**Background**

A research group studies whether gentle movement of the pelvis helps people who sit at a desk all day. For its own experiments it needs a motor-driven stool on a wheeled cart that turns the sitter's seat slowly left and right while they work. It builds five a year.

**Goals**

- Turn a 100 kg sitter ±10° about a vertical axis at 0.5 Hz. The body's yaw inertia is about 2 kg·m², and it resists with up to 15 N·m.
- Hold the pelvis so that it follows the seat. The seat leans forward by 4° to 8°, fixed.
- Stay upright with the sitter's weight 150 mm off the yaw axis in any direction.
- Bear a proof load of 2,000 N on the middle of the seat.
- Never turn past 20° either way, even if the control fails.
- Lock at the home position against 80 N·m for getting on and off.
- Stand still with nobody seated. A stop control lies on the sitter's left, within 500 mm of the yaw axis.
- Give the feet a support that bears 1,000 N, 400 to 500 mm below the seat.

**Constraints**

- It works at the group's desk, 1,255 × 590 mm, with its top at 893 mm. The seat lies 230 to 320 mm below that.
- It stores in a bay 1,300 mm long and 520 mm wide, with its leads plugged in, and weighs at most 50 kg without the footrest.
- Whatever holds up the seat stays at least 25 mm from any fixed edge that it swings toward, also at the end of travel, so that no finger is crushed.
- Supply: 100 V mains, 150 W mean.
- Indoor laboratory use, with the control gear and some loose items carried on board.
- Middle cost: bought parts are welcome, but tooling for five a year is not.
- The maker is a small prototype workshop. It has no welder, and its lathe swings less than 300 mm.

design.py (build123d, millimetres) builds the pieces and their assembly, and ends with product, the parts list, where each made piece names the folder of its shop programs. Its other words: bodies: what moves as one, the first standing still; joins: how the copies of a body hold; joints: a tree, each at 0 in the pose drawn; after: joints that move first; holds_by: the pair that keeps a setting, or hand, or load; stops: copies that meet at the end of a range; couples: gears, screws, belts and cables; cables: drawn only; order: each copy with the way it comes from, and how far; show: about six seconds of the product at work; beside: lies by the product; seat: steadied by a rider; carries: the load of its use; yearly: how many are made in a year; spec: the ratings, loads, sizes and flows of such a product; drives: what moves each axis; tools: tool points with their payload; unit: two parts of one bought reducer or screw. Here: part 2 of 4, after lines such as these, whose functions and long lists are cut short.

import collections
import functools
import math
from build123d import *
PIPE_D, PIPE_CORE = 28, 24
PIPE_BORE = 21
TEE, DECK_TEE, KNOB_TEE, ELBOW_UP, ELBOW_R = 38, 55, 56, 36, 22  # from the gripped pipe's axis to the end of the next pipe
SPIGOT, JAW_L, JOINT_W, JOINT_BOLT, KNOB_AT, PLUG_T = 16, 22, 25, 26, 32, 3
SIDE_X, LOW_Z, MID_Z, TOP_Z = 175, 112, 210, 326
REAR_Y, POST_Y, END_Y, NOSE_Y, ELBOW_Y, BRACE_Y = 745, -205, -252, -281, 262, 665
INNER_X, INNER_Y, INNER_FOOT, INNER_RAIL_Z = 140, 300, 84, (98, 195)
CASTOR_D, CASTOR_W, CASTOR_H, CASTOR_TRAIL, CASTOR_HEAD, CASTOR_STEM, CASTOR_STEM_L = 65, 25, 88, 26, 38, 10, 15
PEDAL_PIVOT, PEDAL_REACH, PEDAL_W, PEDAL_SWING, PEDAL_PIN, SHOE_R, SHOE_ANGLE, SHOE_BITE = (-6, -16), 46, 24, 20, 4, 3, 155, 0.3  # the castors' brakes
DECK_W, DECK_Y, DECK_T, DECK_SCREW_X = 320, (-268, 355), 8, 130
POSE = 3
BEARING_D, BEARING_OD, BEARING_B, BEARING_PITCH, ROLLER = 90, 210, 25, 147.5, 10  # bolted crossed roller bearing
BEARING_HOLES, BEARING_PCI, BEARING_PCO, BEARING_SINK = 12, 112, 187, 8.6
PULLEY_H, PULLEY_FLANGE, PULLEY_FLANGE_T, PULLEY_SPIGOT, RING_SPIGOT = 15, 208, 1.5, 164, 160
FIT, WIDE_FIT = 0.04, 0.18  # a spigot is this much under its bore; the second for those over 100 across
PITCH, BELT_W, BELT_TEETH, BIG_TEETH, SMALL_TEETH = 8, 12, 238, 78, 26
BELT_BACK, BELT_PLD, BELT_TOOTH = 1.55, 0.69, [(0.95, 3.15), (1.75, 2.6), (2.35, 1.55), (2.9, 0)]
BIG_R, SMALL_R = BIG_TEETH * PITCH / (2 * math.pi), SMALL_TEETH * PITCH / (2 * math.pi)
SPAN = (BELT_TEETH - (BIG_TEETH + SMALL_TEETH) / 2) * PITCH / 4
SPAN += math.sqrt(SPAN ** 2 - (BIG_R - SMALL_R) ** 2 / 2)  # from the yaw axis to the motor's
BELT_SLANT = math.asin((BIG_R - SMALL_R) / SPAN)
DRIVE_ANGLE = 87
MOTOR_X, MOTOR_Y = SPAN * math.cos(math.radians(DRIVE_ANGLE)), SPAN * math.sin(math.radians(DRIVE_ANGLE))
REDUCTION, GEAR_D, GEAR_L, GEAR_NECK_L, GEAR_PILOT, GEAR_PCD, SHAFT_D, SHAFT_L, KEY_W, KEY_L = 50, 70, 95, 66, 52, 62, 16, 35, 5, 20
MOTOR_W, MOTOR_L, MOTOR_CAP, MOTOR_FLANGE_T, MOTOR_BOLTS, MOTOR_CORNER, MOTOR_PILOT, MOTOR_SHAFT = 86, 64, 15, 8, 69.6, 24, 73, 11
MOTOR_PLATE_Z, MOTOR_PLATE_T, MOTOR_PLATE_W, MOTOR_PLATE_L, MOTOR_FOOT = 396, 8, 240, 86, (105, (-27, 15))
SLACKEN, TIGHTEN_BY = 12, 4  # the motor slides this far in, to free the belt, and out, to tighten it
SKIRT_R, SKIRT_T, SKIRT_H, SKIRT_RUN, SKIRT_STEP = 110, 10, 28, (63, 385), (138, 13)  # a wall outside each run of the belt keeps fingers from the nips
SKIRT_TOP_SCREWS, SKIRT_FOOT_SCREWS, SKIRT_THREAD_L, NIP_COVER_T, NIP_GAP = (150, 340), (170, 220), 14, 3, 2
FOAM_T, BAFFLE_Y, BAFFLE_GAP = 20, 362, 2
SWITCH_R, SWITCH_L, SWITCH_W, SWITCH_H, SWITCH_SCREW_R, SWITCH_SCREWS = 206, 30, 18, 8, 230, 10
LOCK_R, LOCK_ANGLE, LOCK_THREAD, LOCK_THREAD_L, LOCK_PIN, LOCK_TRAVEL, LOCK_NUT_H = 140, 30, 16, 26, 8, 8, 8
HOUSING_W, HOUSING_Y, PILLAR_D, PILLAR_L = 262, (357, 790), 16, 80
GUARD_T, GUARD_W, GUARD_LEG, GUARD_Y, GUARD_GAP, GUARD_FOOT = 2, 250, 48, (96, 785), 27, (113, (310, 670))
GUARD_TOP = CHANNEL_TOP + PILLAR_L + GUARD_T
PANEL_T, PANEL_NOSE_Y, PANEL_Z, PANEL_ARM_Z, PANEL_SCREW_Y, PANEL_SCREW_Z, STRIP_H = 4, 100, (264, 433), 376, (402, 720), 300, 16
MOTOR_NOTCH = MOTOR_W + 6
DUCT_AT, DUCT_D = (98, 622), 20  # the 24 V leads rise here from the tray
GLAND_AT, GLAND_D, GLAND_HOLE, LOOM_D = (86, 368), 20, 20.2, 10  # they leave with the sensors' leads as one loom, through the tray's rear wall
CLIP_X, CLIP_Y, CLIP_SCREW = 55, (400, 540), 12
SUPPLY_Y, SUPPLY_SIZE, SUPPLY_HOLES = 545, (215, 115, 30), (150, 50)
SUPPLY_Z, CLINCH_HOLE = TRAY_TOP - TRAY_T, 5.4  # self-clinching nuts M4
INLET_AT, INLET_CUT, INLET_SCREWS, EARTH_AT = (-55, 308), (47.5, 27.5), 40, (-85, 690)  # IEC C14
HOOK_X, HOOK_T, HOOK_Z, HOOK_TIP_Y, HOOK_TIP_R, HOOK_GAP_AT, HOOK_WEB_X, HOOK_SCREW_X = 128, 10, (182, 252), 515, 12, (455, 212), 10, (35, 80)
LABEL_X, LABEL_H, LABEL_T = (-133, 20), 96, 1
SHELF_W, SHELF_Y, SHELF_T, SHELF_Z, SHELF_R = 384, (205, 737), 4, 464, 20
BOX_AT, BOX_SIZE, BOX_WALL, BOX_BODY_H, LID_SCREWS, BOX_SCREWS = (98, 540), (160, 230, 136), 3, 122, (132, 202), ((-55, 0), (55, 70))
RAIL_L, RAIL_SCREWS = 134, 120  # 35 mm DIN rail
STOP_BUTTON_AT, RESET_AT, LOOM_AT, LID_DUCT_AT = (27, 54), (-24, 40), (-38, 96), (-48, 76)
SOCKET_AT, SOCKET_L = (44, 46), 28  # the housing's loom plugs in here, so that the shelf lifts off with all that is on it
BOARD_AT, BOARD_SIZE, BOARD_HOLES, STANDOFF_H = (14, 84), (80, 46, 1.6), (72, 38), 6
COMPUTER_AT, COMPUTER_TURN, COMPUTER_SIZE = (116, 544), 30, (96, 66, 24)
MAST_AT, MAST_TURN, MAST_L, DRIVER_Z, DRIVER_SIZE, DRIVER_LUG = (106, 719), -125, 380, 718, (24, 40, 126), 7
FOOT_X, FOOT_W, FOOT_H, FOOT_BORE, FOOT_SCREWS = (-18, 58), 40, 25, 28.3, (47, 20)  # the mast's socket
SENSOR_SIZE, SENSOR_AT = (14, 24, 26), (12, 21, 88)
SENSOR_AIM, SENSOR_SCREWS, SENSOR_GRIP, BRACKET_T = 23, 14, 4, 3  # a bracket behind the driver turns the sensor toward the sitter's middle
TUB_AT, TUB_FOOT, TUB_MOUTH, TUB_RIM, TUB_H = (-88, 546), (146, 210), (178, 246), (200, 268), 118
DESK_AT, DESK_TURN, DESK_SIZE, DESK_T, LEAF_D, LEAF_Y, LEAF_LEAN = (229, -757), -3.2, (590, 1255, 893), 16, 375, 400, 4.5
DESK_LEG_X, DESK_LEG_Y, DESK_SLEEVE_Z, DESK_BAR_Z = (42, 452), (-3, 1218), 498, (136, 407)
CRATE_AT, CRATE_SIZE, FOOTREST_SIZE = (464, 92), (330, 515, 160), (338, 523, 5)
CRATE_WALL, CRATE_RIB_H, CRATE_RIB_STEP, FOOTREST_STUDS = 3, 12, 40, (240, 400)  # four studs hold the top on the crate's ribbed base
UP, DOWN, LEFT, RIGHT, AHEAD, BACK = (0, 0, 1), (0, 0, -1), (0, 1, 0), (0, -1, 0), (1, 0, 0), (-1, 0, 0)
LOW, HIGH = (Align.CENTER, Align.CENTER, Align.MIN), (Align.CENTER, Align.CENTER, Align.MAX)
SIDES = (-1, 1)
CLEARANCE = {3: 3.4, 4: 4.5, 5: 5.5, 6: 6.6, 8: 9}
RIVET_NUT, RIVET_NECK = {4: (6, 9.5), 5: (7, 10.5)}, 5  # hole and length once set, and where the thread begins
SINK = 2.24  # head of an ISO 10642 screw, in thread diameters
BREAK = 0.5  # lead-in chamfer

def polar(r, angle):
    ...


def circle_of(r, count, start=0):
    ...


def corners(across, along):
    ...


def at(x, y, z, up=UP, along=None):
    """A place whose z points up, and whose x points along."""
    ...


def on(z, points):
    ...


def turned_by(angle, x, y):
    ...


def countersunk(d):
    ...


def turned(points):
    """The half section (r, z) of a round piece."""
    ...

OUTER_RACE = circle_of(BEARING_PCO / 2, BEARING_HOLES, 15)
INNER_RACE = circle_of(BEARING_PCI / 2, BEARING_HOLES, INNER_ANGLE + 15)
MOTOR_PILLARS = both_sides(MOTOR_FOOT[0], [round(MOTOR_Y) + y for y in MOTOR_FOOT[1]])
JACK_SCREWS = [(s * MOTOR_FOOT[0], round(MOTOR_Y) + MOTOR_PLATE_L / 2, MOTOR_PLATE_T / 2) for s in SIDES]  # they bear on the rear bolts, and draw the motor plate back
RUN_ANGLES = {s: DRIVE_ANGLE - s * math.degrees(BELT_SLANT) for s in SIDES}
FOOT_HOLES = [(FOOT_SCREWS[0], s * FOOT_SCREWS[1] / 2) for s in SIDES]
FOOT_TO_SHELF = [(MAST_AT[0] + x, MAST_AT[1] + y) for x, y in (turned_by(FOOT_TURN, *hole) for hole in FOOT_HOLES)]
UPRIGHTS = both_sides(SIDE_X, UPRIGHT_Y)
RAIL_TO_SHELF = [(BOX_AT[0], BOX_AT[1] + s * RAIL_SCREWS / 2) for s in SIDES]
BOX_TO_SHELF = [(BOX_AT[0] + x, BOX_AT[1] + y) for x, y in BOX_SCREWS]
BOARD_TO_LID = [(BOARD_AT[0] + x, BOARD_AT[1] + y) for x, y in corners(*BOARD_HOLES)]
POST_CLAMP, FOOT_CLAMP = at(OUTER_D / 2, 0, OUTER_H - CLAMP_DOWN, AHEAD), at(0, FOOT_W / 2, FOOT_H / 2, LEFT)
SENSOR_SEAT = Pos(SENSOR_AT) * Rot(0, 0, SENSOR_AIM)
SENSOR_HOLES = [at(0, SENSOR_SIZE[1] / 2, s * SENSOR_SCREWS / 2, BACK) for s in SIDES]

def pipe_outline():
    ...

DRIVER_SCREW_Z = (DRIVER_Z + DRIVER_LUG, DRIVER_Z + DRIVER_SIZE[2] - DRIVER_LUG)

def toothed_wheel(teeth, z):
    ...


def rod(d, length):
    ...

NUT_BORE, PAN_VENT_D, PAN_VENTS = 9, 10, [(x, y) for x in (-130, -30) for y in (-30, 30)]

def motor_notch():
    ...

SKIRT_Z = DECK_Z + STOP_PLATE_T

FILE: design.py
def make_foam_baffle():
    """It shuts the guard round the nip cover. Drawn flat: its x is the cart's, its y the height."""
    half, top = GUARD_W / 2 - GUARD_T - BAFFLE_GAP, GUARD_TOP - GUARD_T - 2 * BAFFLE_GAP
    right, left = (round(turned_by(RUN_ANGLES[s], BAFFLE_Y - SKIRT_T - s * SKIRT_T, s * (SKIRT_R + SKIRT_T / 2 + BAFFLE_GAP))[0]) for s in SIDES)
    with BuildPart() as baffle:
        with BuildSketch():
            Polygon((-half, SKIRT_Z), (left, SKIRT_Z), *[(x, SKIRT_Z + SKIRT_H + NIP_COVER_T) for x in (left, right)], (right, SKIRT_Z), (half, SKIRT_Z), (half, top), (-half, top), align=None)
        extrude(amount=FOAM_T)
    return baffle.part


def make_foam_collar():
    """It fills the guard's notch round the reducer."""
    with BuildPart() as collar:
        with BuildSketch():
            RectangleRounded(MOTOR_NOTCH - 2 * BAFFLE_GAP, MOTOR_PLATE_L - BAFFLE_GAP, 3)
            Circle(GEAR_D / 2 + BREAK, mode=Mode.SUBTRACT)
        extrude(amount=FOAM_T)
    return collar.part


def make_side_panel():
    """Drawn flat: its x is the cart's y, its y the height."""
    with BuildPart() as panel:
        with BuildSketch() as outline:
            Polygon((PANEL_NOSE_Y, PANEL_ARM_Z), (HOUSING_Y[0], PANEL_ARM_Z), (HOUSING_Y[0], PANEL_Z[0]), (HOUSING_Y[1], PANEL_Z[0]),
                    (HOUSING_Y[1], PANEL_Z[1]), (PANEL_NOSE_Y, PANEL_Z[1]), align=None)
            fillet(outline.vertices(), 3)
            with Locations(*[(y, PANEL_SCREW_Z) for y in PANEL_SCREW_Y]):
                Circle(CLEARANCE[4] / 2, mode=Mode.SUBTRACT)
        extrude(amount=PANEL_T)
    return panel.part


STRIP_T, STRIP_L = (HOUSING_W - GUARD_W) // 2, GUARD_Y[1] - PANEL_NOSE_Y


def make_foam_strip():
    with BuildPart() as strip:
        Box(STRIP_L, STRIP_H, STRIP_T, align=LOW)
    return strip.part


JACK_WALL = MOTOR_PLATE_L / 2 - MOTOR_FOOT[1][1] - SLACKEN - CLEARANCE[6] / 2


def make_motor_plate():
    with BuildPart() as plate:
        with BuildSketch():
            with Locations((0, round(MOTOR_Y))):
                RectangleRounded(MOTOR_PLATE_W, MOTOR_PLATE_L, 6)
            with Locations(*[(x, y + (SLACKEN - TIGHTEN_BY) / 2) for x, y in MOTOR_PILLARS]):
                SlotCenterToCenter(SLACKEN + TIGHTEN_BY, CLEARANCE[6], rotation=90, mode=Mode.SUBTRACT)
        extrude(amount=MOTOR_PLATE_T)
        with Locations(*[at(*screw, LEFT) for screw in JACK_SCREWS]):
            Hole(4 / 2, JACK_WALL + 2)
        with Locations((MOTOR_X, MOTOR_Y, MOTOR_PLATE_T)):
            CounterSinkHole(GEAR_PILOT / 2, GEAR_PILOT / 2 + BREAK, counter_sink_angle=90)
            with PolarLocations(GEAR_PCD / 2, 4, 45):
                Hole(CLEARANCE[5] / 2)
    return plate.part


def make_cord_hook(side):
    """The mains cord is wound on a pair of these when the cart is moved. x and z are the cart's; y = 0 lies on the rail."""
    tip, root = HOOK_TIP_Y - INNER_Y - PIPE_D / 2, HOOK_GAP_AT[0] - INNER_Y - PIPE_D / 2
    with BuildPart() as hook:
        with BuildSketch(Plane.YZ.offset(HOOK_X)) as cheek:
            Polygon((0, HOOK_Z[0]), (tip, HOOK_Z[0]), (tip, HOOK_Z[0] + 18), (root, HOOK_GAP_AT[1]), (tip, HOOK_Z[1] - 2 * HOOK_TIP_R), (tip, HOOK_Z[1]), (0, HOOK_Z[1]), align=None)
            fillet(cheek.vertices().filter_by(lambda v: v.X > 1 and v.Y < HOOK_GAP_AT[1] + 1), 3)
            with Locations((tip, HOOK_Z[1] - HOOK_TIP_R)):
                Circle(HOOK_TIP_R)
                Circle(4, mode=Mode.SUBTRACT)
        extrude(amount=-HOOK_T)
        with Locations((HOOK_WEB_X, 0, HOOK_Z[0])):
            Box(HOOK_X - HOOK_WEB_X, HOOK_T, HOOK_Z[1] - HOOK_Z[0], align=Align.MIN)
        fillet(hook.edges().filter_by(Axis.Z).filter_by(lambda e: abs(e.center().X - HOOK_X + HOOK_T) + abs(e.center().Y - HOOK_T) < 0.1), HOOK_T)
        with Locations(*[at(x, 0, INNER_RAIL_Z[1], LEFT) for x in HOOK_SCREW_X]):
            Hole(CLEARANCE[5] / 2)
        if side < 0:
            mirror(about=Plane.YZ, mode=Mode.REPLACE)
    return hook.part


def make_front_cord_hook():
    return make_cord_hook(1)


def make_back_cord_hook():
    return make_cord_hook(-1)


def make_shelf():
    with BuildPart() as shelf:
        with BuildSketch():
            with Locations((0, sum(SHELF_Y) / 2)):
                RectangleRounded(SHELF_W, SHELF_Y[1] - SHELF_Y[0], SHELF_R)
        extrude(amount=SHELF_T)
        extrude(motor_notch(), amount=SHELF_T, mode=Mode.SUBTRACT)
        with Locations(*UPRIGHTS, MAST_AT, *FOOT_TO_SHELF):
            Hole(CLEARANCE[6] / 2)
        with Locations(*RAIL_TO_SHELF, *BOX_TO_SHELF):
            Hole(4 / 2)
    return shelf.part


def make_mast_foot():
    with BuildPart() as foot:
        with Locations((sum(FOOT_X) / 2, 0)):
            Box(FOOT_X[1] - FOOT_X[0], FOOT_W, FOOT_H, align=LOW)
        with Locations((0, 0, FOOT_H)):
            CounterSinkHole(FOOT_BORE / 2, FOOT_BORE / 2 + BREAK, counter_sink_angle=90)
        with Locations(*FOOT_HOLES):
            Hole(6 / 2)
        with Locations(FOOT_CLAMP):
            Hole(8 / 2, FOOT_W / 2)
    return foot.part


def make_sensor_bracket():
    """It lies between mast and driver, on the driver's two screws; x = 0 is the driver's back."""
    _, width, height = DRIVER_SIZE
    x, y, z = SENSOR_AT
    far_x, far_y, _ = (SENSOR_SEAT * Pos(0, SENSOR_SIZE[1])).position
    with BuildPart() as bracket:
        Box(BRACKET_T, width, height, align=(Align.MAX, Align.CENTER, Align.MIN))
        fillet(bracket.edges().filter_by(Axis.X), 2)
        with BuildSketch(Plane.XY.offset(z)):
            Polygon((-BRACKET_T, 0), (0, 0), (0, y), (x, y), (far_x, far_y), (-BRACKET_T, far_y), align=None)
        extrude(amount=SENSOR_SIZE[2] / 2, both=True)
        with Locations(*[at(0, 0, screw - DRIVER_Z, AHEAD) for screw in DRIVER_SCREW_Z]):
            Hole(CLEARANCE[4] / 2)
        with Locations(*[SENSOR_SEAT * hole * Pos(0, 0, SENSOR_GRIP) for hole in SENSOR_HOLES]):
            Hole(CLEARANCE[3] / 2, 2 * SENSOR_GRIP)
            Cylinder(6.5 / 2, x, align=LOW, mode=Mode.SUBTRACT)
    return bracket.part


def make_label_plate():
    with BuildPart() as label:
        with BuildSketch():
            RectangleRounded(LABEL_X[1] - LABEL_X[0], LABEL_H, 2)
        extrude(amount=LABEL_T)
    return label.part


def make_footrest_top():
    with BuildPart() as top:
        with BuildSketch():
            RectangleRounded(*FOOTREST_SIZE[:2], 25)
        extrude(amount=FOOTREST_SIZE[2])
        with Locations(*corners(*FOOTREST_STUDS)):
            Hole(5 / 2)
    return top.part


def make_controller_board():
    with BuildPart() as board:
        Box(*BOARD_SIZE, align=LOW)
        with Locations(*corners(*BOARD_HOLES)):
            Hole(3.2 / 2)
    return board.part


# ---------------------------------------------------------------- standard fasteners; the shank points to -z
SOCKET = {3: 2.5, 4: 3, 5: 4, 6: 5, 8: 6}


def hexagon(across_flats, z=0.0):
    with BuildSketch(Plane.XY.offset(z)) as shape:
        RegularPolygon(across_flats / 2, 6, major_radius=False)
    return shape.sketch


@functools.cache
def make_screw(standard, d, length):
    """ISO4762 cap, ISO7380 button, ISO10642 countersunk or ISO4026 set screw."""
    r, tip = d / 2, min(0.12 * d, 0.6)
    cap, button = {3: 5.5, 4: 7, 5: 8.5, 6: 10, 8: 13}[d] / 2, {3: 5.7, 4: 7.6, 5: 9.5, 6: 10.5, 8: 14}[d] / 2
    head = {"ISO4762": [(r, 0), (cap, 0), (cap, 0.9 * d), (0.9 * cap, d), (0, d)],
            "ISO7380": [(r, 0), (button, 0), (button, 0.08 * d), (0.9 * button, 0.22 * d), (0.7 * button, 0.42 * d), (0.42 * button, 0.55 * d), (0, 0.55 * d)],
            "ISO10642": [(r, r - SINK * r), (SINK * r, 0), (0, 0)],
            "ISO4026": [(r, 0), (0, 0)]}[standard]
    with BuildPart() as screw:
        revolve(turned([(0, -length), (r - tip, -length), (r, tip - length), *head]), Axis.Z)
        extrude(hexagon(SOCKET[d] * (1 if standard == "ISO4762" else 0.5 * d / SOCKET[d] + 0.1 * (standard != "ISO4026")), head[-1][1]), amount=-0.45 * d, mode=Mode.SUBTRACT)
    return screw.part


def make_hexagon_screw(d, length):
    """ISO4017 M6."""
    with BuildPart() as screw:
        Cylinder(d / 2, length, align=HIGH)
        chamfer(screw.edges().sort_by(Axis.Z)[0], 0.6)
        extrude(hexagon(10), amount=4)
    return screw.part


def make_rivet_nut(d):
    hole, length = RIVET_NUT[d]
    r, neck = hole / 2 + 0.02, d / 2 + 0.3
    with BuildPart() as nut:  # as set, its knurl swollen into the hole; the collar that folds inside the pipe is left out
        revolve(turned([(neck, 0), (hole / 2 + BREAK, 0), (r, 0.02 - BREAK), (r, 0.4 - length), (r - 0.4, -length), (d / 2, -length), (d / 2, -RIVET_NECK), (neck, -RIVET_NECK)]), Axis.Z)
    return nut.part


def make_clinch_nut():
    with BuildPart() as nut:
        Cylinder(7.9 / 2, 2, align=LOW)
        Cylinder(CLINCH_HOLE / 2, 0.9, align=HIGH)
        Hole(4 / 2)
    return nut.part


def make_nut(d, across_flats, height):
    with BuildPart() as nut:
        extrude(hexagon(across_flats), amount=height)
        Hole(d / 2)
    return nut.part


def make_flange_nut():
    with BuildPart() as nut:  # DIN 6923 M5
        extrude(hexagon(8), amount=5)
        Cylinder(11.8 / 2, 1, align=LOW)
        Hole(5 / 2)
    return nut.part


def make_washer(bore, d, t):
    with BuildPart() as washer:
        Cylinder(d / 2, t, align=LOW)
        Hole(bore / 2)
    return washer.part


def make_dowel(length):
    with BuildPart() as dowel:
        revolve(rod(5.97, length), Axis.Z)
        revolve(rod(6.08, 8), Axis.Z)  # the grooved end, which bites in its hole
    return dowel.part


def make_clinch_stud():
    with BuildPart() as stud:
        Cylinder(5 / 2, 30, align=LOW)
        chamfer(stud.edges().sort_by(Axis.Z)[-1], 0.6)
    return stud.part


def make_wood_insert():
    with BuildPart() as insert:  # knurled barrel, and a flange that takes the screw's pull
        Cylinder((NUT_BORE + 0.08) / 2, 14, align=HIGH)
        chamfer(insert.edges().group_by(Axis.Z)[0], 0.8)
        Cylinder(19 / 2, 1.2, align=LOW)
        Hole(6 / 2)
    return insert.part


def make_toothed_washer():
    with BuildPart() as washer:
        Cylinder(8 / 2, 0.5, align=LOW)
        with PolarLocations(8 / 2, 8):
            Box(1.8, 1, 1, mode=Mode.SUBTRACT)
        Hole(4.3 / 2)
    return washer.part


def make_standoff():
    with BuildPart() as standoff:
        extrude(hexagon(5.5), amount=STANDOFF_H)
        Cylinder(3 / 2, 6, align=HIGH)
        with Locations((0, 0, STANDOFF_H)):
            Hole(3 / 2, 4.5)
    return standoff.part


def make_grommet(panel, hole=DUCT_D):
    r, bore, flange, barb = hole / 2, hole / 2 - 2.5, 2.5, 1.5
    with BuildPart() as grommet:
        revolve(turned([(bore, 2), (r + flange - BREAK, 2), (r + flange, 2 - BREAK), (r + flange, 0), (r, 0), (r, -panel), (r + barb, -panel), (r - 1, -panel - 3), (bore, -panel - 3)]), Axis.Z)
    return grommet.part


def make_cable_gland():
    with BuildPart() as gland:  # body, seal and dome nut are drawn as one, tightened on the loom
        Cylinder(24 / 2, 27, align=LOW)
        fillet(gland.edges().sort_by(Axis.Z)[-1], 4)
        extrude(hexagon(25), amount=6.5)
        extrude(hexagon(25, 7.5), amount=10)
        Cylinder(GLAND_D / 2, 8, align=HIGH)
        Hole(LOOM_D / 2)
    return gland.part


def make_cable_clip():
    bundle, t = 8, 1.2
    with BuildPart() as clip:
        with BuildSketch(Plane.XZ):
            with Locations((0, bundle / 2 + t)):
                Circle(bundle / 2 + t)
            Rectangle(CLIP_SCREW + 5, 2 * t, align=Align.MIN)
            with Locations((0, bundle / 2 + t)):
                Circle(bundle / 2, mode=Mode.SUBTRACT)
        extrude(amount=5, both=True)
        with Locations((CLIP_SCREW, 0)):
            Hole(4.4 / 2)
    return clip.part


def make_earth_lug():
    with BuildPart() as lug:
        with BuildSketch():
            Circle(4)
            Rectangle(9, 4, align=(Align.MIN, Align.CENTER))
            Circle(4.3 / 2, mode=Mode.SUBTRACT)
        extrude(amount=0.8)
        with Locations(at(8, 0, 2.2, AHEAD)):
            Cylinder(2.2, 11, align=LOW)
    return lug.part


# ---------------------------------------------------------------- frame fittings
SLIT = 1
JOINT_SEAT, KNOB_SEAT = at(0, JOINT_W / 2, JOINT_BOLT, LEFT), at(0, JOINT_W / 2, KNOB_AT, LEFT)
PAIR_SEAT = at(0, JOINT_W / 2, (POST_Y - END_Y) / 2, LEFT)
ELBOW_SEAT = Pos(0, -ELBOW_R, -ELBOW_R) * at(JOINT_W / 2, *polar(ELBOW_R, 45), AHEAD)


def jaws():
    """Two jaws round a rib of the pipe that lies along x through the origin."""
    with BuildSketch(Plane.YZ) as section:
        Polygon((-7.4, 9), (7.4, 9), (12.5, 15), (12.5, 17.5), (-12.5, 17.5), (-12.5, 15), align=None)
        add(pipe_outline(), mode=Mode.SUBTRACT)
    return section.sketch


def bolt_hole(where, d, sunk):
    """Clear in the near half and tapped in the far one."""
    with Locations(where):
        Hole(d / 2)
        Hole(CLEARANCE[d] / 2, JOINT_W / 2)
        if sunk:
            Hole(5.5, d)
            with Locations((0, 0, -JOINT_W)):
                Hole(5.5, 1.5)


def make_joint(reach, knob=False, tapped=False):
    """Its halves rock on a bridge: the bolt shuts the jaws on the pipe along x, and spreads the spigot in the pipe that leaves along z."""
    with BuildPart() as joint:
        extrude(jaws(), amount=JAW_L / 2, both=True)
        with BuildSketch(Plane.XY.offset(15)):
            Circle(PIPE_D / 2)
            Rectangle(PIPE_D, JOINT_W, mode=Mode.INTERSECT)
        extrude(amount=reach - 15)
        with Locations((0, 0, reach)):
            Cylinder(PIPE_BORE / 2, SPIGOT, align=LOW)
        chamfer(joint.edges().sort_by(Axis.Z)[-1], 1)
        Box(2 * PIPE_D, SLIT, (KNOB_AT if knob else JOINT_BOLT) + 8, align=LOW, mode=Mode.SUBTRACT)
        with Locations((0, 0, reach - 1)):
            Box(2 * PIPE_D, SLIT, 2 * SPIGOT, align=LOW, mode=Mode.SUBTRACT)
        bolt_hole(KNOB_SEAT if knob else JOINT_SEAT, 6 if knob else 5, not knob)
        if tapped:
            with Locations(at(0, JOINT_W / 2, SIDE_X - DECK_SCREW_X, LEFT)):
                Cylinder(5, 3)
                Cylinder(5 / 2, 20, mode=Mode.SUBTRACT)
    return joint.part


def make_tee_joint():
    return make_joint(TEE)


def make_deck_joint():
    return make_joint(DECK_TEE, tapped=True)


def make_knob_joint():
    return make_joint(KNOB_TEE, knob=True)


def make_cross_clamp():
    """It holds the pipe on x to one that crosses it above."""
    with BuildPart() as clamp:  # its two halves and their bolt are drawn as one
        extrude(jaws(), amount=JAW_L / 2, both=True)
        extrude(at(0, 0, SIDE_X - INNER_X, DOWN, LEFT) * jaws(), amount=JAW_L / 2, both=True)
    return clamp.part


def make_parallel_clamp():
    """It holds the pipe on x to one that runs beside it, above; one bolt shuts both pairs of jaws."""
    span = POST_Y - END_Y
    with BuildPart() as clamp:
        extrude(jaws(), amount=JAW_L / 2, both=True)
        extrude(at(0, 0, span, DOWN) * jaws(), amount=JAW_L / 2, both=True)
        with Locations((0, 0, span / 2)):
            Box(JAW_L, JOINT_W, span - 30)
        with BuildSketch(Plane.XZ):
            Rectangle(2 * JAW_L, 2 * span)
            with Locations((0, span / 2)):  # the bridge
                Rectangle(JAW_L, 4, mode=Mode.SUBTRACT)
        extrude(amount=SLIT / 2, both=True, mode=Mode.SUBTRACT)
        bolt_hole(PAIR_SEAT, 5, True)
    return clamp.part


def make_elbow_joint():
    """The origin is where the two pipes' axes meet; one comes from below, the other from -y."""
    with BuildPart() as elbow:
        with BuildLine(Plane.YZ):
            Line((0, -ELBOW_UP), (0, -ELBOW_R))
            CenterArc((-ELBOW_R, -ELBOW_R), ELBOW_R, 0, 90)
        with BuildSketch(Plane.XY.offset(-ELBOW_UP)):
            Circle(PIPE_D / 2)
            Rectangle(JOINT_W, PIPE_D, mode=Mode.INTERSECT)
        sweep()
        with Locations(at(0, 0, -ELBOW_UP, DOWN), at(0, -ELBOW_R, 0, RIGHT)):
            Cylinder(PIPE_BORE / 2, SPIGOT, align=LOW)
        with BuildSketch(Plane.YZ):
            Rectangle(5 * PIPE_D, 5 * PIPE_D)
            with Locations((-13, -13)):  # the bridge
                Circle(3, mode=Mode.SUBTRACT)
        extrude(amount=SLIT / 2, both=True, mode=Mode.SUBTRACT)
        bolt_hole(ELBOW_SEAT, 5, True)
    return elbow.part


def make_plug(length, thread=0):
    """A cap, or with a thread a knock-in insert; its flange stands on the pipe's end at z = 0."""
    with BuildPart() as plug:
        Cylinder(PIPE_D / 2, PLUG_T, align=LOW)
        chamfer(plug.edges().sort_by(Axis.Z)[-1], 0.8)
        Cylinder(PIPE_BORE / 2 + 0.045, length, align=HIGH)  # its barbs stand 0.5 over the bore, and are drawn plain
        chamfer(plug.edges().sort_by(Axis.Z)[0], 1)
        if thread:
            Hole(thread / 2)
        else:
            Cylinder(PIPE_BORE / 2 - 2, length, align=HIGH, mode=Mode.SUBTRACT)
    return plug.part


def make_clamp_knob():
    with BuildPart() as knob:
        with BuildSketch(Plane.XY.offset(8)) as star:
            Circle(17)
            with PolarLocations(20, 6):
                Circle(5, mode=Mode.SUBTRACT)
            fillet(star.vertices(), 2)
        extrude(amount=14)
        fillet(knob.edges().group_by(Axis.Z)[-1], 1.5)
        Cylinder(8, 8, align=LOW)
        Cylinder(6 / 2, JOINT_W, align=HIGH)
        with Locations((0, 0, 22)):
            Hole(7, 1)
    return knob.part


CASTOR_AXLE_Z, FORK_TOP, FORK_T, FORK_W = CASTOR_D / 2 - CASTOR_H, -5.2, 2.5, CASTOR_W + 4


def make_castor_head():
    with BuildPart() as head:
        Cylinder(CASTOR_HEAD / 2, 5, align=HIGH)
        fillet(head.edges().sort_by(Axis.Z)[-1], 2.5)
        Cylinder(6, 9.9, align=HIGH)
        with Locations((0, 0, -7.9)):
            Cylinder(8.5, 2, align=HIGH)  # the king pin's riveted end, whose teeth are left out
        Cylinder(CASTOR_STEM / 2, CASTOR_STEM_L, align=LOW)
        chamfer(head.edges().sort_by(Axis.Z)[-1], 1)
    return head.part


def make_castor_fork():
    top, t, hub = FORK_TOP, FORK_T, FORK_W
    with BuildPart() as fork:
        with BuildSketch(Plane.XY.offset(top)):
            Circle(CASTOR_HEAD / 2)
            Rectangle(CASTOR_HEAD * 0.7, hub + 2 * t)
            Circle(6.1, mode=Mode.SUBTRACT)
        extrude(amount=-t)
        for s in SIDES:
            with BuildSketch(Plane.XZ.offset(s * (hub + t) / 2)):
                Polygon((-CASTOR_HEAD * 0.35, top), (-CASTOR_HEAD * 0.35, top - 8), (CASTOR_TRAIL - 7, CASTOR_AXLE_Z - 7), (CASTOR_TRAIL + 10, CASTOR_AXLE_Z + 2),
                        (CASTOR_TRAIL, top - 14), (CASTOR_HEAD * 0.35, top), align=None)
                with Locations((CASTOR_TRAIL, CASTOR_AXLE_Z)):
                    Circle(10.5)
            extrude(amount=t / 2, both=True)
        with Locations(at(PEDAL_PIVOT[0], 0, PEDAL_PIVOT[1], LEFT)):
            Hole(PEDAL_PIN / 2 + 0.05)
        with Locations(at(CASTOR_TRAIL, 0, CASTOR_AXLE_Z, LEFT)):
            Cylinder(6.5, hub + 2 * t + 6)
            Cylinder(6.5, hub, mode=Mode.SUBTRACT)
            Cylinder(4, hub)
    return fork.part


def make_castor_pedal():
    """Trodden down: its shoe presses the tyre, and its pawl stands in the king pin's teeth. Lifted, its heel meets the fork."""
    x, z = PEDAL_PIVOT
    toe, heel, pawl = -PEDAL_REACH - x, turned_by(PEDAL_SWING, -10, FORK_TOP - FORK_T - z), -9.9 - z
    shoe = Vector(CASTOR_TRAIL - x, CASTOR_AXLE_Z - z) + polar(CASTOR_D / 2 + SHOE_R - SHOE_BITE, SHOE_ANGLE)
    with BuildPart() as pedal:
        with BuildSketch(Plane.XZ):
            with Locations(PEDAL_PIVOT):
                Polygon((toe, -10), (-21, -7.5), (-11, 0), (-2, -4), (-2, shoe.Y), (2, shoe.Y), (2, -4), (10, 3), (10, pawl), (7, pawl), (0, 4), heel, (-22, -5), (toe, -7.5), align=None)
                with Locations(shoe):
                    Circle(SHOE_R)
        extrude(amount=PEDAL_W / 2, both=True)
        with Locations(at(x, 0, z, LEFT)):
            Cylinder(3.5, FORK_W - 0.4)
            Cylinder(PEDAL_PIN / 2, FORK_W + 2 * FORK_T)
    return pedal.part


def make_castor_wheel():
    with BuildPart() as wheel:
        with Locations(at(CASTOR_TRAIL, 0, CASTOR_AXLE_Z, LEFT)):
            Cylinder(CASTOR_D / 2, CASTOR_W)
            fillet(wheel.edges().filter_by(GeomType.CIRCLE), 6)
            Cylinder(CASTOR_D * 0.33, CASTOR_W, mode=Mode.SUBTRACT)
            Cylinder(CASTOR_D * 0.33, CASTOR_W / 2)
            Cylinder(9, CASTOR_W + 3.6)
            Hole(4.1)
    return wheel.part


# ---------------------------------------------------------------- bearing and drive
def make_bearing_outer_ring():
    p, h, c = BEARING_PITCH / 2 + 0.25, ROLLER * 0.707, BEARING_B / 2
    with BuildPart() as ring:
        revolve(turned([(p, 0), (BEARING_OD / 2, 0), (BEARING_OD / 2, BEARING_B), (p, BEARING_B), (p, c + h), (p + h, c), (p, c - h)]), Axis.Z)
        chamfer(ring.edges().filter_by(GeomType.CIRCLE).group_by(SortBy.RADIUS)[-1], 1.25)
        with Locations(*[at(x, y, 0, DOWN) for x, y in OUTER_RACE]):
            CounterBoreHole(CLEARANCE[8] / 2, 14 / 2, BEARING_SINK)
    return ring.part


def make_bearing_inner_ring():
    p, h, c = BEARING_PITCH / 2, ROLLER * 0.707, BEARING_B / 2
    with BuildPart() as ring:  # the row of crossed rollers is drawn as one ridge
        revolve(turned([(BEARING_D / 2, 0), (p - 0.25, 0), (p - 0.25, c - h), (p, c - h), (p + h, c), (p, c + h), (p - 0.25, c + h), (p - 0.25, BEARING_B), (BEARING_D / 2, BEARING_B)]), Axis.Z)
        chamfer(ring.edges().filter_by(GeomType.CIRCLE).group_by(SortBy.RADIUS)[0], 1.25)
        with Locations(*INNER_RACE):
            Hole(8 / 2)
    return ring.part


BELT_RUN = SPAN * math.cos(BELT_SLANT)


def belt_point(s, h):
    """The point s along the belt, clockwise from where it leaves the big pulley, and h outside the pitch line."""
    a = BELT_SLANT
    if s < BELT_RUN:
        return (BIG_R + h) * math.sin(a) + s * math.cos(a), (BIG_R + h) * math.cos(a) - s * math.sin(a)
    s -= BELT_RUN
    if s < SMALL_R * (math.pi - 2 * a):
        t = math.pi / 2 - a - s / SMALL_R
        return SPAN + (SMALL_R + h) * math.cos(t), (SMALL_R + h) * math.sin(t)
    s -= SMALL_R * (math.pi - 2 * a)
    if s < BELT_RUN:
        return SPAN + (SMALL_R + h) * math.sin(a) - s * math.cos(a), -(SMALL_R + h) * math.cos(a) - s * math.sin(a)
    t = a - math.pi / 2 - (s - BELT_RUN) / BIG_R
    return (BIG_R + h) * math.cos(t), (BIG_R + h) * math.sin(t)


# The first tooth lies this far along the belt, so that the teeth fall in the grooves of both pulleys.
BELT_PHASE = (math.pi / 2 - BELT_SLANT + math.radians(DRIVE_ANGLE - POSE)) * BIG_R % PITCH
SMALL_TURN = DRIVE_ANGLE + math.degrees(math.pi / 2 - BELT_SLANT - (BELT_PHASE - BELT_RUN) % PITCH / SMALL_R)


def make_belt():
    half = [(u, 0.02 - BELT_PLD - depth) for u, depth in BELT_TOOTH]
    tooth = [(-u, h) for u, h in half[::-1]] + half
    inside = [belt_point((BELT_PHASE + k * PITCH + u) % (BELT_TEETH * PITCH), h) for k in range(BELT_TEETH) for u, h in tooth]
    big, small = belt_point(0, BELT_BACK), belt_point(BELT_RUN, BELT_BACK)
    with BuildPart() as belt:
        with BuildLine() as back:
            Line(big, small)
            ThreePointArc(small, (SPAN + SMALL_R + BELT_BACK, 0), (small[0], -small[1]))
            Line((small[0], -small[1]), (big[0], -big[1]))
            ThreePointArc((big[0], -big[1]), (-BIG_R - BELT_BACK, 0), big)
        extrude(Face(back.wire(), [Wire.make_polygon(inside)]), amount=BELT_W, dir=UP)
    return belt.part


SMALL_HUB_D, SMALL_L, SMALL_SCREW_Z, KEY_Z = 36, 26, 21, 14


def make_drive_pulley():
    with BuildPart() as pulley:
        extrude(toothed_wheel(SMALL_TEETH, 0), amount=PULLEY_H)
        with Locations((0, 0, 0), (0, 0, PULLEY_H)):
            Cylinder(SMALL_R + 4, PULLEY_FLANGE_T, align=LOW)
        Cylinder(SMALL_HUB_D / 2, SMALL_L, align=LOW)
        Hole(SHAFT_D / 2)
        Box(SHAFT_D / 2 + 2.3, KEY_W, SMALL_L, align=(Align.MIN, Align.CENTER, Align.MIN), mode=Mode.SUBTRACT)
        with Locations(at(0, SMALL_HUB_D / 2, SMALL_SCREW_Z, LEFT)):
            Hole(5 / 2, SMALL_HUB_D / 2)
    return pulley.part


def key_outline(x, z):
    with BuildSketch(Plane.YZ.offset(x)) as outline:
        with Locations((0, z)):
            SlotOverall(KEY_L, KEY_W, rotation=90)
    return outline.sketch


def make_key():
    with BuildPart() as key:
        with BuildSketch():
            SlotOverall(KEY_L, KEY_W)
        extrude(amount=KEY_W)
        chamfer(key.faces().sort_by(Axis.Z)[0].edges() + key.faces().sort_by(Axis.Z)[-1].edges(), 0.3)
    return key.part


def octagon(width, corner, z):
    with BuildSketch(Plane.XY.offset(z)) as outline:
        Rectangle(width, width)
        chamfer(outline.vertices(), corner)
    return outline.sketch


HUB_CLAMP = at(9.5, 4, 78, LEFT)


def make_reducer_housing():
    """z = 0 is the output flange; the shaft points down."""
    with BuildPart() as housing:
        Cylinder(GEAR_D / 2, GEAR_NECK_L, align=LOW)
        Cylinder((GEAR_PILOT - FIT) / 2, 3, align=HIGH)
        extrude(octagon(MOTOR_W, 4, GEAR_L - 12), amount=12)
        with Locations((0, 0, GEAR_NECK_L)):
            Cone(GEAR_D / 2, MOTOR_W / 2 - 1, GEAR_L - 12 - GEAR_NECK_L, align=LOW)
        revolve(turned([(0, -3), (10.05, -3), (10.05, 18), (30, 18), (30, 62), (16, 62), (16, GEAR_L - 3), (MOTOR_PILOT / 2, GEAR_L - 3), (MOTOR_PILOT / 2, GEAR_L), (0, GEAR_L)]), Axis.Z, mode=Mode.SUBTRACT)
        with Locations(*[at(x, y, 0, DOWN) for x, y in circle_of(GEAR_PCD / 2, 4, 45)]):
            Hole(5 / 2, 10)
        with Locations(*on(GEAR_L, corners(MOTOR_BOLTS, MOTOR_BOLTS))):
            Hole(5 / 2, 12)
        with Locations(HUB_CLAMP):  # a key reaches the hub's screw here
            Cylinder(4, MOTOR_W, align=LOW, mode=Mode.SUBTRACT)
    return housing.part


def make_reducer_output():
    with BuildPart() as shaft:  # shaft and planet carrier
        revolve(turned([(0, -SHAFT_L), (SHAFT_D / 2 - BREAK, -SHAFT_L), (SHAFT_D / 2, BREAK - SHAFT_L), (SHAFT_D / 2, -5), (10, -5), (10, 18.1), (29.5, 18.1),
                        (29.5, 61.9), (6.5, 61.9), (6.5, 40), (0, 40)]), Axis.Z)
        extrude(key_outline(SHAFT_D / 2 - 3, KEY_Z - SHAFT_L), amount=KEY_W, mode=Mode.SUBTRACT)
    return shaft.part


def make_reducer_input():
    with BuildPart() as sun:  # sun wheel and the slit hub for the motor's shaft
        revolve(turned([(0, 40.2), (6, 40.2), (6, 62.1), (15.9, 62.1), (15.9, GEAR_L - 5), (MOTOR_SHAFT / 2, GEAR_L - 5), (MOTOR_SHAFT / 2, 68), (0, 68)]), Axis.Z)
        with Locations((0, 0, 68)):
            Box(20, SLIT, 30, align=(Align.MIN, Align.CENTER, Align.MIN), mode=Mode.SUBTRACT)
        with Locations(HUB_CLAMP):
            Hole(4 / 2)
            Hole(CLEARANCE[4] / 2, 4)
            Cylinder(7.5 / 2, 20, align=LOW, mode=Mode.SUBTRACT)
    return sun.part


def make_motor_housing():
    """z = 0 is the flange; the shaft points down."""
    with BuildPart() as housing:
        extrude(octagon(MOTOR_W, 4, 0), amount=MOTOR_FLANGE_T)
        extrude(octagon(MOTOR_W, MOTOR_CORNER, 0), amount=MOTOR_L)
        Cylinder((MOTOR_PILOT - FIT) / 2, 2.5, align=HIGH)
        with Locations((0, 0, 12)):
            Cylinder(38, MOTOR_L - 22, align=LOW, mode=Mode.SUBTRACT)
        Hole(MOTOR_SHAFT / 2 + 0.05)
        with Locations(*corners(MOTOR_BOLTS, MOTOR_BOLTS)):
            Hole(CLEARANCE[5] / 2)
    return housing.part


def make_motor_stator():
    with BuildPart() as stator:
        with BuildSketch(Plane.XY.offset(16)):
            Circle(38)
            Circle(22, mode=Mode.SUBTRACT)
            with PolarLocations(27, 12):
                SlotOverall(12, 3, mode=Mode.SUBTRACT)
        extrude(amount=MOTOR_L - 30)
    return stator.part


def make_motor_rotor():
    r = MOTOR_SHAFT / 2
    with BuildPart() as rotor:  # shaft, magnets, and the encoder's disc
        revolve(turned([(0, -25), (r, -25), (r, 12.1), (9, 12.1), (9, 16), (21.5, 16), (21.5, MOTOR_L - 14), (9, MOTOR_L - 14), (9, MOTOR_L - 10.1), (r, MOTOR_L - 10.1),
                        (r, MOTOR_L + 4), (20, MOTOR_L + 4), (20, MOTOR_L + 6), (0, MOTOR_L + 6)]), Axis.Z)
    return rotor.part


def make_motor_encoder():
    with BuildPart() as cap:
        extrude(octagon(MOTOR_W, MOTOR_CORNER, MOTOR_L), amount=MOTOR_CAP)
        chamfer(cap.edges().group_by(Axis.Z)[-1], 1.5)
        with Locations((0, 0, MOTOR_L)):
            Cylinder(34, MOTOR_CAP - 4, align=LOW, mode=Mode.SUBTRACT)
        with Locations((0, 0, MOTOR_L + MOTOR_CAP)):
            Hole(36, 0.6)
    return cap.part


def make_lock_body():
    with BuildPart() as body:
        Cylinder(LOCK_THREAD / 2, LOCK_THREAD_L, align=HIGH)
        chamfer(body.edges().group_by(Axis.Z)[0], 0.9)
        extrude(hexagon(19), amount=8)
        Hole(LOCK_PIN / 2 + 0.03)
    return body.part


def make_lock_pin():
    """Drawn back, in its rest position."""
    r, knob = LOCK_PIN / 2 - 0.02, 8.3 + LOCK_TRAVEL
    with BuildPart() as pin:
        revolve(turned([(0, -LOCK_THREAD_L), (r - 0.6, -LOCK_THREAD_L), (r, 0.6 - LOCK_THREAD_L), (r, knob), (9.6, knob), (9.6, knob + 9), (15.5, knob + 17),
                        (15.5, knob + 22), (10, knob + 28), (0, knob + 29)]), Axis.Z)
    return pin.part


def make_proximity_switch():
    with BuildPart() as switch:
        with Locations((SWITCH_R + SWITCH_L / 2, 0)):
            Box(SWITCH_L, SWITCH_W, SWITCH_H, align=LOW)
        fillet(switch.edges().filter_by(Axis.Z), 1)
        with Locations((SWITCH_R + SWITCH_W / 2, 0, SWITCH_H)):
            Hole(6, 0.2)  # the sensing face
        with Locations(*[(SWITCH_SCREW_R, s * SWITCH_SCREWS / 2) for s in SIDES]):
            Hole(3.2 / 2)
    return switch.part


# ---------------------------------------------------------------- electrics
SUPPLY_STEP, SUPPLY_PITCH = 17, 9.5
SUPPLY_TERMINALS = [(SUPPLY_SIZE[0] / 2 - SUPPLY_STEP / 2, 3 - SUPPLY_SIZE[1] / 2 + (k + 0.5) * SUPPLY_PITCH) for k in range(9)]

def make_power_supply():
    length, width, height = SUPPLY_SIZE
    with BuildPart() as supply:
        with Locations((-SUPPLY_STEP / 2, 0)):
            Box(length - SUPPLY_STEP, width, height, align=LOW)
        Box(length, width, 1.5, align=LOW)
        with Locations(*[(x - 1, y) for x, y in SUPPLY_TERMINALS]):
            Box(SUPPLY_STEP - 2, SUPPLY_PITCH, height - 13, align=LOW)
        with Locations(*SUPPLY_TERMINALS):
            Cylinder(3.3, height - 10.5, align=LOW)
        with Locations((26, 0, height)):
            with GridLocations(12, 12, 9, 8):
                Hole(3, 1)
        with Locations((38 - length / 2, 0, height)):  # the fan
            Hole(30, 1)
        with Locations(*[at(x, y, 0, DOWN) for x, y in corners(*SUPPLY_HOLES)]):
            Hole(4 / 2, 4)
    return supply.part


INLET_PINS = [(-15.5, -7, -14), (-15.5, 7, -14), (-11.5, 0, -14)]


def make_mains_inlet():
    with BuildPart() as inlet:
        with BuildSketch():
            RectangleRounded(INLET_CUT[0] + 4, INLET_CUT[1] + 3.5, 2)
            SlotCenterToCenter(INLET_SCREWS, 10, rotation=90)
        extrude(amount=3)
        with BuildSketch():
            RectangleRounded(INLET_CUT[0] - 0.4, INLET_CUT[1] - 0.4, 2.3)
        extrude(amount=-24)
        with Locations((-13.5, 0, 3)):
            Box(16.6, 24.6, 16.5, align=HIGH, mode=Mode.SUBTRACT)
        with Locations(*INLET_PINS):
            Box(4, 2, 15.5, align=LOW)
        with Locations((0.3, 0, 3), (14, 0, 3)):  # fuse drawer and rocker
            Box(9, 19, 3)
        with Locations(*[(x, y, -24) for x, y in ((-11.5, 0), (14, -4), (14, 4))]):
            Box(4.8, 0.8, 8, align=HIGH)
        with Locations(*[(0, s * INLET_SCREWS / 2, 3) for s in SIDES]):
            countersunk(3)
    return inlet.part


def make_appliance_plug():
    with BuildPart() as plug:
        with Locations((-13.5, 0, 3)):
            Box(16.6, 24.6, 16, align=HIGH)
            Box(17.6, 28, 35, align=LOW)
            with Locations((0, 0, 35)):
                Cone(8, 4.5, 18, align=LOW)
        with Locations(*INLET_PINS):
            Box(4, 1.95, 16, align=LOW, mode=Mode.SUBTRACT)
    return plug.part


BOX_BODY = (BOX_SIZE[0] - 8, BOX_SIZE[1] - 8)
BUTTON_HOLE = 22.3  # standard 22 mm operators


def make_control_box():
    width, length = BOX_BODY
    with BuildPart() as box:
        with BuildSketch():
            RectangleRounded(width, length, 8)
        extrude(amount=BOX_BODY_H)
        with BuildSketch(Plane.XY.offset(BOX_WALL)):
            RectangleRounded(width - 2 * BOX_WALL, length - 2 * BOX_WALL, 5)
            with Locations(*corners(LID_SCREWS[0] + 4, LID_SCREWS[1] + 4)):
                RectangleRounded(15, 15, 4, mode=Mode.SUBTRACT)
        extrude(amount=BOX_BODY_H, mode=Mode.SUBTRACT)
        with Locations(*on(BOX_BODY_H, corners(*LID_SCREWS))):
            Hole(4 / 2, 14)
        with Locations(*[(x - BOX_AT[0], y - BOX_AT[1]) for x, y in RAIL_TO_SHELF + BOX_TO_SHELF]):
            Hole(CLEARANCE[4] / 2)
        with Locations(*[at(x, -length / 2, z, RIGHT) for x, z in (STOP_BUTTON_AT, RESET_AT)], at(SOCKET_AT[0], length / 2, SOCKET_AT[1], LEFT)):
            Hole(BUTTON_HOLE / 2, BOX_WALL)
        with Locations(at(LOOM_AT[0], length / 2, LOOM_AT[1], LEFT)):
            Hole(DUCT_D / 2, BOX_WALL)
    return box.part


def make_control_box_lid():
    width, length, height = BOX_SIZE
    with BuildPart() as lid:
        with BuildSketch(Plane.XY.offset(BOX_BODY_H - 10)):
            RectangleRounded(width, length, 10)
        extrude(amount=14)
        with BuildSketch(Plane.XY.offset(BOX_BODY_H)):
            RectangleRounded(*BOX_BODY, 8)
        extrude(amount=height - BOX_BODY_H)
        fillet(lid.edges().group_by(Axis.Z)[-1], 2)
        with BuildSketch(Plane.XY.offset(BOX_BODY_H)):
            RectangleRounded(BOX_BODY[0] + 1, BOX_BODY[1] + 1, 8.5)
        extrude(amount=-10, mode=Mode.SUBTRACT)
        with BuildSketch(Plane.XY.offset(BOX_BODY_H)):
            RectangleRounded(BOX_BODY[0] - 2 * BOX_WALL, BOX_BODY[1] - 2 * BOX_WALL, 5)
            with Locations(*corners(LID_SCREWS[0] + 4, LID_SCREWS[1] + 4)):
                RectangleRounded(15, 15, 4, mode=Mode.SUBTRACT)
        extrude(amount=height - BOX_BODY_H - BOX_WALL, mode=Mode.SUBTRACT)
        with Locations(*on(height, corners(*LID_SCREWS))):
            CounterBoreHole(CLEARANCE[4] / 2, 4, 8)
        with Locations(*BOARD_TO_LID):
            Hole(CLEARANCE[3] / 2)
        with Locations(LID_DUCT_AT):
            Hole(DUCT_D / 2)
    return lid.part


DIN_W, DIN_H, DIN_BACK = 35, 7.5, 27  # EN 60715 top-hat rail


def din_section():
    w, b = DIN_W / 2, DIN_BACK / 2
    with BuildSketch(Plane.XZ) as section:
        Polygon((-b, 0), (b, 0), (b, DIN_H - 1), (w, DIN_H - 1), (w, DIN_H), (b - 1, DIN_H), (b - 1, 1), (1 - b, 1), (1 - b, DIN_H), (-w, DIN_H), (-w, DIN_H - 1), (-b, DIN_H - 1), align=None)
    return section.sketch


def make_din_rail():
    with BuildPart() as rail:
        extrude(din_section(), amount=RAIL_L / 2, both=True)
        with GridLocations(0, RAIL_SCREWS, 1, 2):
            Hole(CLEARANCE[4] / 2)
    return rail.part


def make_rail_device(across, along, height, poles):
    """A unit that clips on the rail, with a row of screw terminals on each shoulder."""
    with BuildPart() as device:
        with Locations((0, 0, DIN_H - 4)):
            Box(across, along, height - 8, align=LOW)
            Box(across - 24, along, height + 4, align=LOW)
        with Locations((0, 0, DIN_H)):
            Box(DIN_W - 4, along, DIN_H, align=HIGH, mode=Mode.SUBTRACT)
            Box(DIN_W, along, 1, align=HIGH, mode=Mode.SUBTRACT)
        with Locations((0, 0, DIN_H + height - 12)):
            with GridLocations(across - 12, along / poles, 2, poles):
                Hole(2, 3)
    return device.part


RELAY_SIZE, CONTACTOR_SIZE, SHUNT_SIZE, TERMINAL_SIZE, END_CLAMP_SIZE = (99, 22.5, 100), (85, 17.5, 60), (90, 17.5, 60), (48, 20, 42), (44, 8, 34)
ROW = [("Safety relay", RELAY_SIZE), ("Contactor", CONTACTOR_SIZE), ("Contactor", CONTACTOR_SIZE), ("Shunt regulator", SHUNT_SIZE), ("Terminal block", TERMINAL_SIZE)]
RELAY, CONTACTOR_1, CONTACTOR_2, SHUNT, TERMINALS = range(len(ROW))
ROW_L = sum(size[1] for _, size in ROW)
ROW_Y = [sum(before[1] for _, before in ROW[:k]) + (size[1] - ROW_L) / 2 for k, (_, size) in enumerate(ROW)]


def make_safety_relay():
    return make_rail_device(*RELAY_SIZE, 4)


def make_contactor():
    return make_rail_device(*CONTACTOR_SIZE, 3)


def make_shunt_regulator():
    return make_rail_device(*SHUNT_SIZE, 3)


def make_terminal_block():
    return make_rail_device(*TERMINAL_SIZE, 4)


def make_rail_end_clamp():
    return make_rail_device(*END_CLAMP_SIZE, 1)


def make_button_body():
    with BuildPart() as body:
        Cylinder(29.5 / 2, 11, align=LOW)
        fillet(body.edges().group_by(Axis.Z)[-1], 1.2)
        Cylinder(22 / 2, 13, align=HIGH)
        Cylinder(10, 38, align=HIGH)
        with Locations(*on(-38, corners(8, 8))):  # the contacts' tabs
            Box(2.8, 0.8, 7, align=HIGH)
        with Locations((0, 0, 11)):
            Hole(9.1, 6)
    return body.part


def make_button_head(d, rise):
    with BuildPart() as head:
        with Locations((0, 0, rise)):
            Cylinder(d / 2, (rise - 10) * 0.65, align=HIGH)
        fillet(head.edges().group_by(Axis.Z)[-1], (rise - 10) * 0.3)
        with Locations((0, 0, 5)):
            Cylinder(9, rise - 6 - (rise - 10) * 0.3, align=LOW)
    return head.part


def make_button_nut():
    with BuildPart() as nut:
        Cylinder(29 / 2, 6, align=HIGH)
        with PolarLocations(29 / 2, 12):
            Hole(1.4)
        Hole(22 / 2)
    return nut.part


SOCKET_NOSE, SOCKET_KEY = (3, 15), (8, 3)  # flange and threaded barrel; the key's radius and width


def make_loom_socket():
    with BuildPart() as socket:
        Cylinder(29 / 2, SOCKET_NOSE[0], align=LOW)
        Cylinder(22 / 2, SOCKET_NOSE[1], align=LOW)
        Cylinder(22 / 2, 13, align=HIGH)
        Cylinder(9, SOCKET_L, align=HIGH)
        with BuildSketch(Plane.XY.offset(SOCKET_NOSE[1])):
            Circle(9)
            with Locations((SOCKET_KEY[0], 0)):
                Rectangle(4, SOCKET_KEY[1], align=(Align.MIN, Align.CENTER), mode=Mode.SUBTRACT)
        extrude(amount=-10, mode=Mode.SUBTRACT)
    return socket.part


def make_loom_plug():
    """z = 0 is the socket's panel."""
    mouth = SOCKET_NOSE[1]
    with BuildPart() as plug:  # its coupling ring is drawn as one with it
        revolve(turned([(0, mouth - 9), (8.9, mouth - 9), (8.9, mouth), (11, mouth), (11, mouth - 10), (14, mouth - 10), (14, mouth + 6), (11, mouth + 6), (11, mouth + 36),
                        (7, mouth + 48), (0, mouth + 48)]), Axis.Z)
        with Locations((SOCKET_KEY[0] - 0.1, 0, mouth)):
            Box(2, SOCKET_KEY[1] + 0.2, 10, align=(Align.MIN, Align.CENTER, Align.MAX), mode=Mode.SUBTRACT)
    return plug.part


def make_servo_driver():
    """Its back lies on x = 0."""
    depth, width, height = DRIVER_SIZE
    with BuildPart() as driver:
        Box(3, width, height, align=(Align.MIN, Align.CENTER, Align.MIN))
        with Locations((0, 0, height / 2)):
            Box(depth, width, height - 4 * DRIVER_LUG, align=(Align.MIN, Align.CENTER, Align.CENTER))
        fillet(driver.edges().filter_by(Axis.X), 2)
        with Locations((depth, 0, height - 26)):  # display
            Box(1.2, 30, 14, mode=Mode.SUBTRACT)
        with Locations((depth, 0, 43)):  # the seam of the lower cover
            Box(1.2, width, 0.8, mode=Mode.SUBTRACT)
        with Locations((depth, 9, 22)):  # its latch's slot
            Box(6, 7, 3, mode=Mode.SUBTRACT)
        with Locations(*[at(0, 0, z - DRIVER_Z, AHEAD) for z in DRIVER_SCREW_Z]):
            Cylinder(CLEARANCE[4] / 2, 8, mode=Mode.SUBTRACT)
    return driver.part


def make_driver_terminals():
    with BuildPart() as terminals:
        with Locations((DRIVER_SIZE[0], 6, 62), (DRIVER_SIZE[0], -11, 76)):
            Box(9, 13, 34, align=(Align.MIN, Align.CENTER, Align.CENTER))
        with Locations((DRIVER_SIZE[0], -2, 69)):
            Box(2, 10, 18, align=(Align.MIN, Align.CENTER, Align.CENTER))
        with Locations(*[at(DRIVER_SIZE[0] + 9, y, z + 5 * k, AHEAD) for y, z in ((6, 62), (-11, 76)) for k in range(-2, 3)]):
            Hole(1.5, 3)
    return terminals.part


def make_presence_sensor():
    with BuildPart() as sensor:
        Box(*SENSOR_SIZE, align=(Align.MIN, Align.MIN, Align.CENTER))
        fillet(sensor.edges().filter_by(Axis.X), 3)
        with Locations(at(SENSOR_SIZE[0], 15, 2, AHEAD)):  # the lens
            Hole(2, 1)
        with Locations(*SENSOR_HOLES):
            Hole(3 / 2, 6)
    return sensor.part


def make_computer_case():
    length, width, height = COMPUTER_SIZE
    with BuildPart() as case:
        with BuildSketch():
            RectangleRounded(length, width, 4)
        extrude(amount=height)
        with Locations((0, 0, 3)):
            Box(length - 6, width - 6, height - 6, align=LOW, mode=Mode.SUBTRACT)
        with Locations((-length / 2, 0, 7)):
            Box(8, 52, 13, align=LOW, mode=Mode.SUBTRACT)
        with Locations((10, -width / 2, 7), (10, width / 2, 10)):
            Box(52, 8, 8, align=LOW, mode=Mode.SUBTRACT)
        for z in (2.5, height - 3.5):  # the seams of its bottom and top plates
            with BuildSketch(Plane.XY.offset(z)):
                Rectangle(length + 2, width + 2)
                RectangleRounded(length - 2, width - 2, 3, mode=Mode.SUBTRACT)
            extrude(amount=1, mode=Mode.SUBTRACT)
    return case.part


def make_computer():
    with BuildPart() as computer:
        with Locations((0, 0, 3)):
            Box(COMPUTER_SIZE[0] - 6, COMPUTER_SIZE[1] - 6, 4, align=LOW)
        with Locations(*[(-35, y, 7) for y in (-18, 0, 18)]):  # network and USB sockets
            Box(20, 15, 13, align=LOW)
        with Locations(*[(x, -26, 7) for x in (-8, 8, 28)]):  # screen and supply sockets
            Box(9, 8, 5, align=LOW)
        with Locations((8, 2, 7)):
            Box(30, 28, COMPUTER_SIZE[2] - 10, align=LOW)
        with Locations((12, 24, 7)):
            Box(52, 5, 9, align=LOW)
    return computer.part


def make_cord_switch():
    with BuildPart() as switch:
        Box(70, 34, 16, align=LOW)
        fillet(switch.edges().filter_by(Axis.Z), 4)
        with Locations((0, 0, 16)):
            Cylinder(5, 4)
        with Locations((0, 0, 8)):
            Box(112, 17, 10)
    return switch.part


# ---------------------------------------------------------------- tub, crate, desk and computer gear
def make_tub():
    with BuildPart() as tub:
        for wall, mode in ((0, Mode.ADD), (1.5, Mode.SUBTRACT)):
            for size, z in ((TUB_FOOT, wall), (TUB_MOUTH, TUB_H - 4)):
                with BuildSketch(Plane.XY.offset(z)):
                    RectangleRounded(size[0] - 2 * wall, size[1] - 2 * wall, 18 - wall)
            loft(mode=mode)
    return tub.part


LID_SUNK = 4.5


def make_tub_lid():
    with BuildPart() as lid:
        with BuildSketch(Plane.XY.offset(TUB_H - 7)):
            RectangleRounded(*TUB_RIM, 26)
        extrude(amount=7)
        fillet(lid.edges().group_by(Axis.Z)[-1], 3)
        with BuildSketch(Plane.XY.offset(TUB_H - 4)):
            RectangleRounded(TUB_RIM[0] - 4, TUB_RIM[1] - 4, 24)
        extrude(amount=-3, mode=Mode.SUBTRACT)
        for wall, mode in ((0, Mode.ADD), (1.5, Mode.SUBTRACT)):  # the sunk middle
            for inset, z in ((12, TUB_H - LID_SUNK - 1.5 + wall), (6, TUB_H)):
                with BuildSketch(Plane.XY.offset(z)):
                    RectangleRounded(TUB_MOUTH[0] - inset - 2 * wall, TUB_MOUTH[1] - inset - 2 * wall, 15 - wall)
            loft(mode=mode)
    return lid.part


def make_crate():
    """It stands on its mouth, with the ribbed base uppermost."""
    width, length, height = CRATE_SIZE
    base, studs = height - CRATE_RIB_H, corners(*FOOTREST_STUDS)
    with BuildPart() as crate:
        with BuildSketch():
            RectangleRounded(width - 24, length - 24, 20)
        extrude(amount=height)
        for z, t in ((0, 5), (36, 4), (height - 6, 6)):
            with BuildSketch(Plane.XY.offset(z)):
                RectangleRounded(width, length, 30)
            extrude(amount=t)
        with Locations(*[(s * x, 0) for s in SIDES for x in (65, 115)]):
            Box(4, length - 6, height, align=LOW)
        with Locations(*[(0, s * y) for s in SIDES for y in (150, 215)]):
            Box(width - 6, 4, height, align=LOW)
        with BuildSketch(Plane.XZ) as gussets:  # at each corner, between the lower flanges and under the upper one
            Rectangle(28, 36, align=Align.MIN)
            Polygon((0, height - 30), (17, height - 30), (28, height - 6), (0, height - 6), align=None)
        for x, y in corners(width - 60, length - 60):
            extrude(Pos(x, y) * Rot(0, 0, math.degrees(math.atan2(y / abs(y), x / abs(x)))) * gussets.sketch, amount=2, both=True)
        with BuildSketch(Plane.XZ):  # card holders
            with Locations((0, 110)):
                Rectangle(100, 70)
                Rectangle(92, 62, mode=Mode.SUBTRACT)
        extrude(amount=length / 2 - 10, both=True)
        Box(110, length, 2, align=LOW, mode=Mode.SUBTRACT)  # hand grips
        with BuildSketch() as inside:
            RectangleRounded(width - 24 - 2 * CRATE_WALL, length - 24 - 2 * CRATE_WALL, 20 - CRATE_WALL)
        extrude(amount=base - CRATE_WALL, mode=Mode.SUBTRACT)
        with BuildSketch(Plane.XY.offset(base)):
            add(inside.sketch)
            with GridLocations(CRATE_RIB_STEP, 0, 7, 1):
                Rectangle(CRATE_WALL, length, mode=Mode.SUBTRACT)
            with GridLocations(0, CRATE_RIB_STEP, 1, 11):
                Rectangle(width, CRATE_WALL, mode=Mode.SUBTRACT)
            with Locations(*studs):
                Circle(8, mode=Mode.SUBTRACT)
        extrude(amount=CRATE_RIB_H, mode=Mode.SUBTRACT)
        with Locations(*studs):
            Hole(CLEARANCE[5] / 2)
    return crate.part


DESK_BAR_TOP = DESK_SIZE[2] - DESK_T
LEAF = Pos(0, LEAF_Y + 3, DESK_BAR_TOP) * Rot(0, -LEAF_LEAN, 0)


def make_desk_frame():
    bend, z = 50, DESK_BAR_TOP - 20
    with BuildPart() as frame:
        for x in DESK_LEG_X:
            for y, way in zip(DESK_LEG_Y, (1, -1)):
                with BuildLine(Plane.YZ.offset(x)):
                    FilletPolyline((y, DESK_SLEEVE_Z), (y, z), (y + way * 2 * bend, z), radius=bend)
                with BuildSketch(Plane.XY.offset(DESK_SLEEVE_Z)):
                    with Locations((x, y)):
                        Circle(13.5)
                sweep()
                with BuildSketch():
                    with Locations((x, y)):
                        RectangleRounded(31, 31, 8)
                extrude(amount=DESK_SLEEVE_Z)
                with Locations((x, y, DESK_SLEEVE_Z - 20)):  # the sleeve's clamping screw
                    Cylinder(9, 56, rotation=(0, 90, 0), align=(Align.CENTER, Align.CENTER, Align.MIN if x < LEAF_D else Align.MAX))
            with Locations((x, sum(DESK_LEG_Y) / 2, DESK_BAR_TOP)):
                Box(32, 1085, 38, align=HIGH)
        with Locations(*[(sum(DESK_LEG_X) / 2, y, z) for y in DESK_LEG_Y for z in DESK_BAR_Z]):
            Box(DESK_LEG_X[1] - DESK_LEG_X[0], 18, 24)
        with Locations(*[LEAF * Pos(DESK_LEG_X[0] - 12, y) for y in (120, 680)]):  # the leaf's hinges and stays
            Box(DESK_LEG_X[1] - 2 * DESK_LEG_X[0] - 40, 20, 12, align=(Align.MIN, Align.CENTER, Align.MAX))
    return frame.part


def make_desk_knob():
    with BuildPart() as knob:
        Cylinder(4, 8, align=HIGH)
        with BuildSketch(Plane.XY.offset(-8)):
            SlotOverall(44, 16)
        extrude(amount=-14)
    return knob.part


def make_desk_top():
    depth, length, _ = DESK_SIZE
    with BuildPart() as top:
        with BuildSketch(Plane.XY.offset(DESK_BAR_TOP)) as outline:
            Polygon((0, 0), (depth, 0), (depth, length), (LEAF_D + 5, length), (LEAF_D + 5, LEAF_Y), (0, LEAF_Y), align=None)
            fillet(outline.vertices().filter_by(lambda v: v.Y < 1 or v.X > depth - 1), 40)
            with Locations((468, 296)):
                Circle(22, mode=Mode.SUBTRACT)
        extrude(amount=DESK_T)
    return top.part


def make_desk_leaf():
    with BuildPart() as leaf:
        with BuildSketch() as outline:
            Rectangle(LEAF_D, DESK_SIZE[1] - LEAF_Y, align=Align.MIN)
            fillet(outline.vertices().group_by(Axis.X)[0], 25)
        extrude(amount=DESK_T)
    return leaf.part


def make_desk_ledge():
    with BuildPart() as ledge:
        with BuildSketch(Plane.XZ):
            Polygon((-2, -10), (0, -10), (0, DESK_T), (34, DESK_T), (34, DESK_T + 2), (24, DESK_T + 2), (22, DESK_T + 7), (14, DESK_T + 7), (12, DESK_T + 2), (-2, DESK_T + 2), align=None)
        extrude(amount=130, both=True)
    return ledge.part


MONITOR_SIZE, MONITOR_FACE = (555, 335), Pos(-100, -34, 112) * Rot(0, 12, 0)
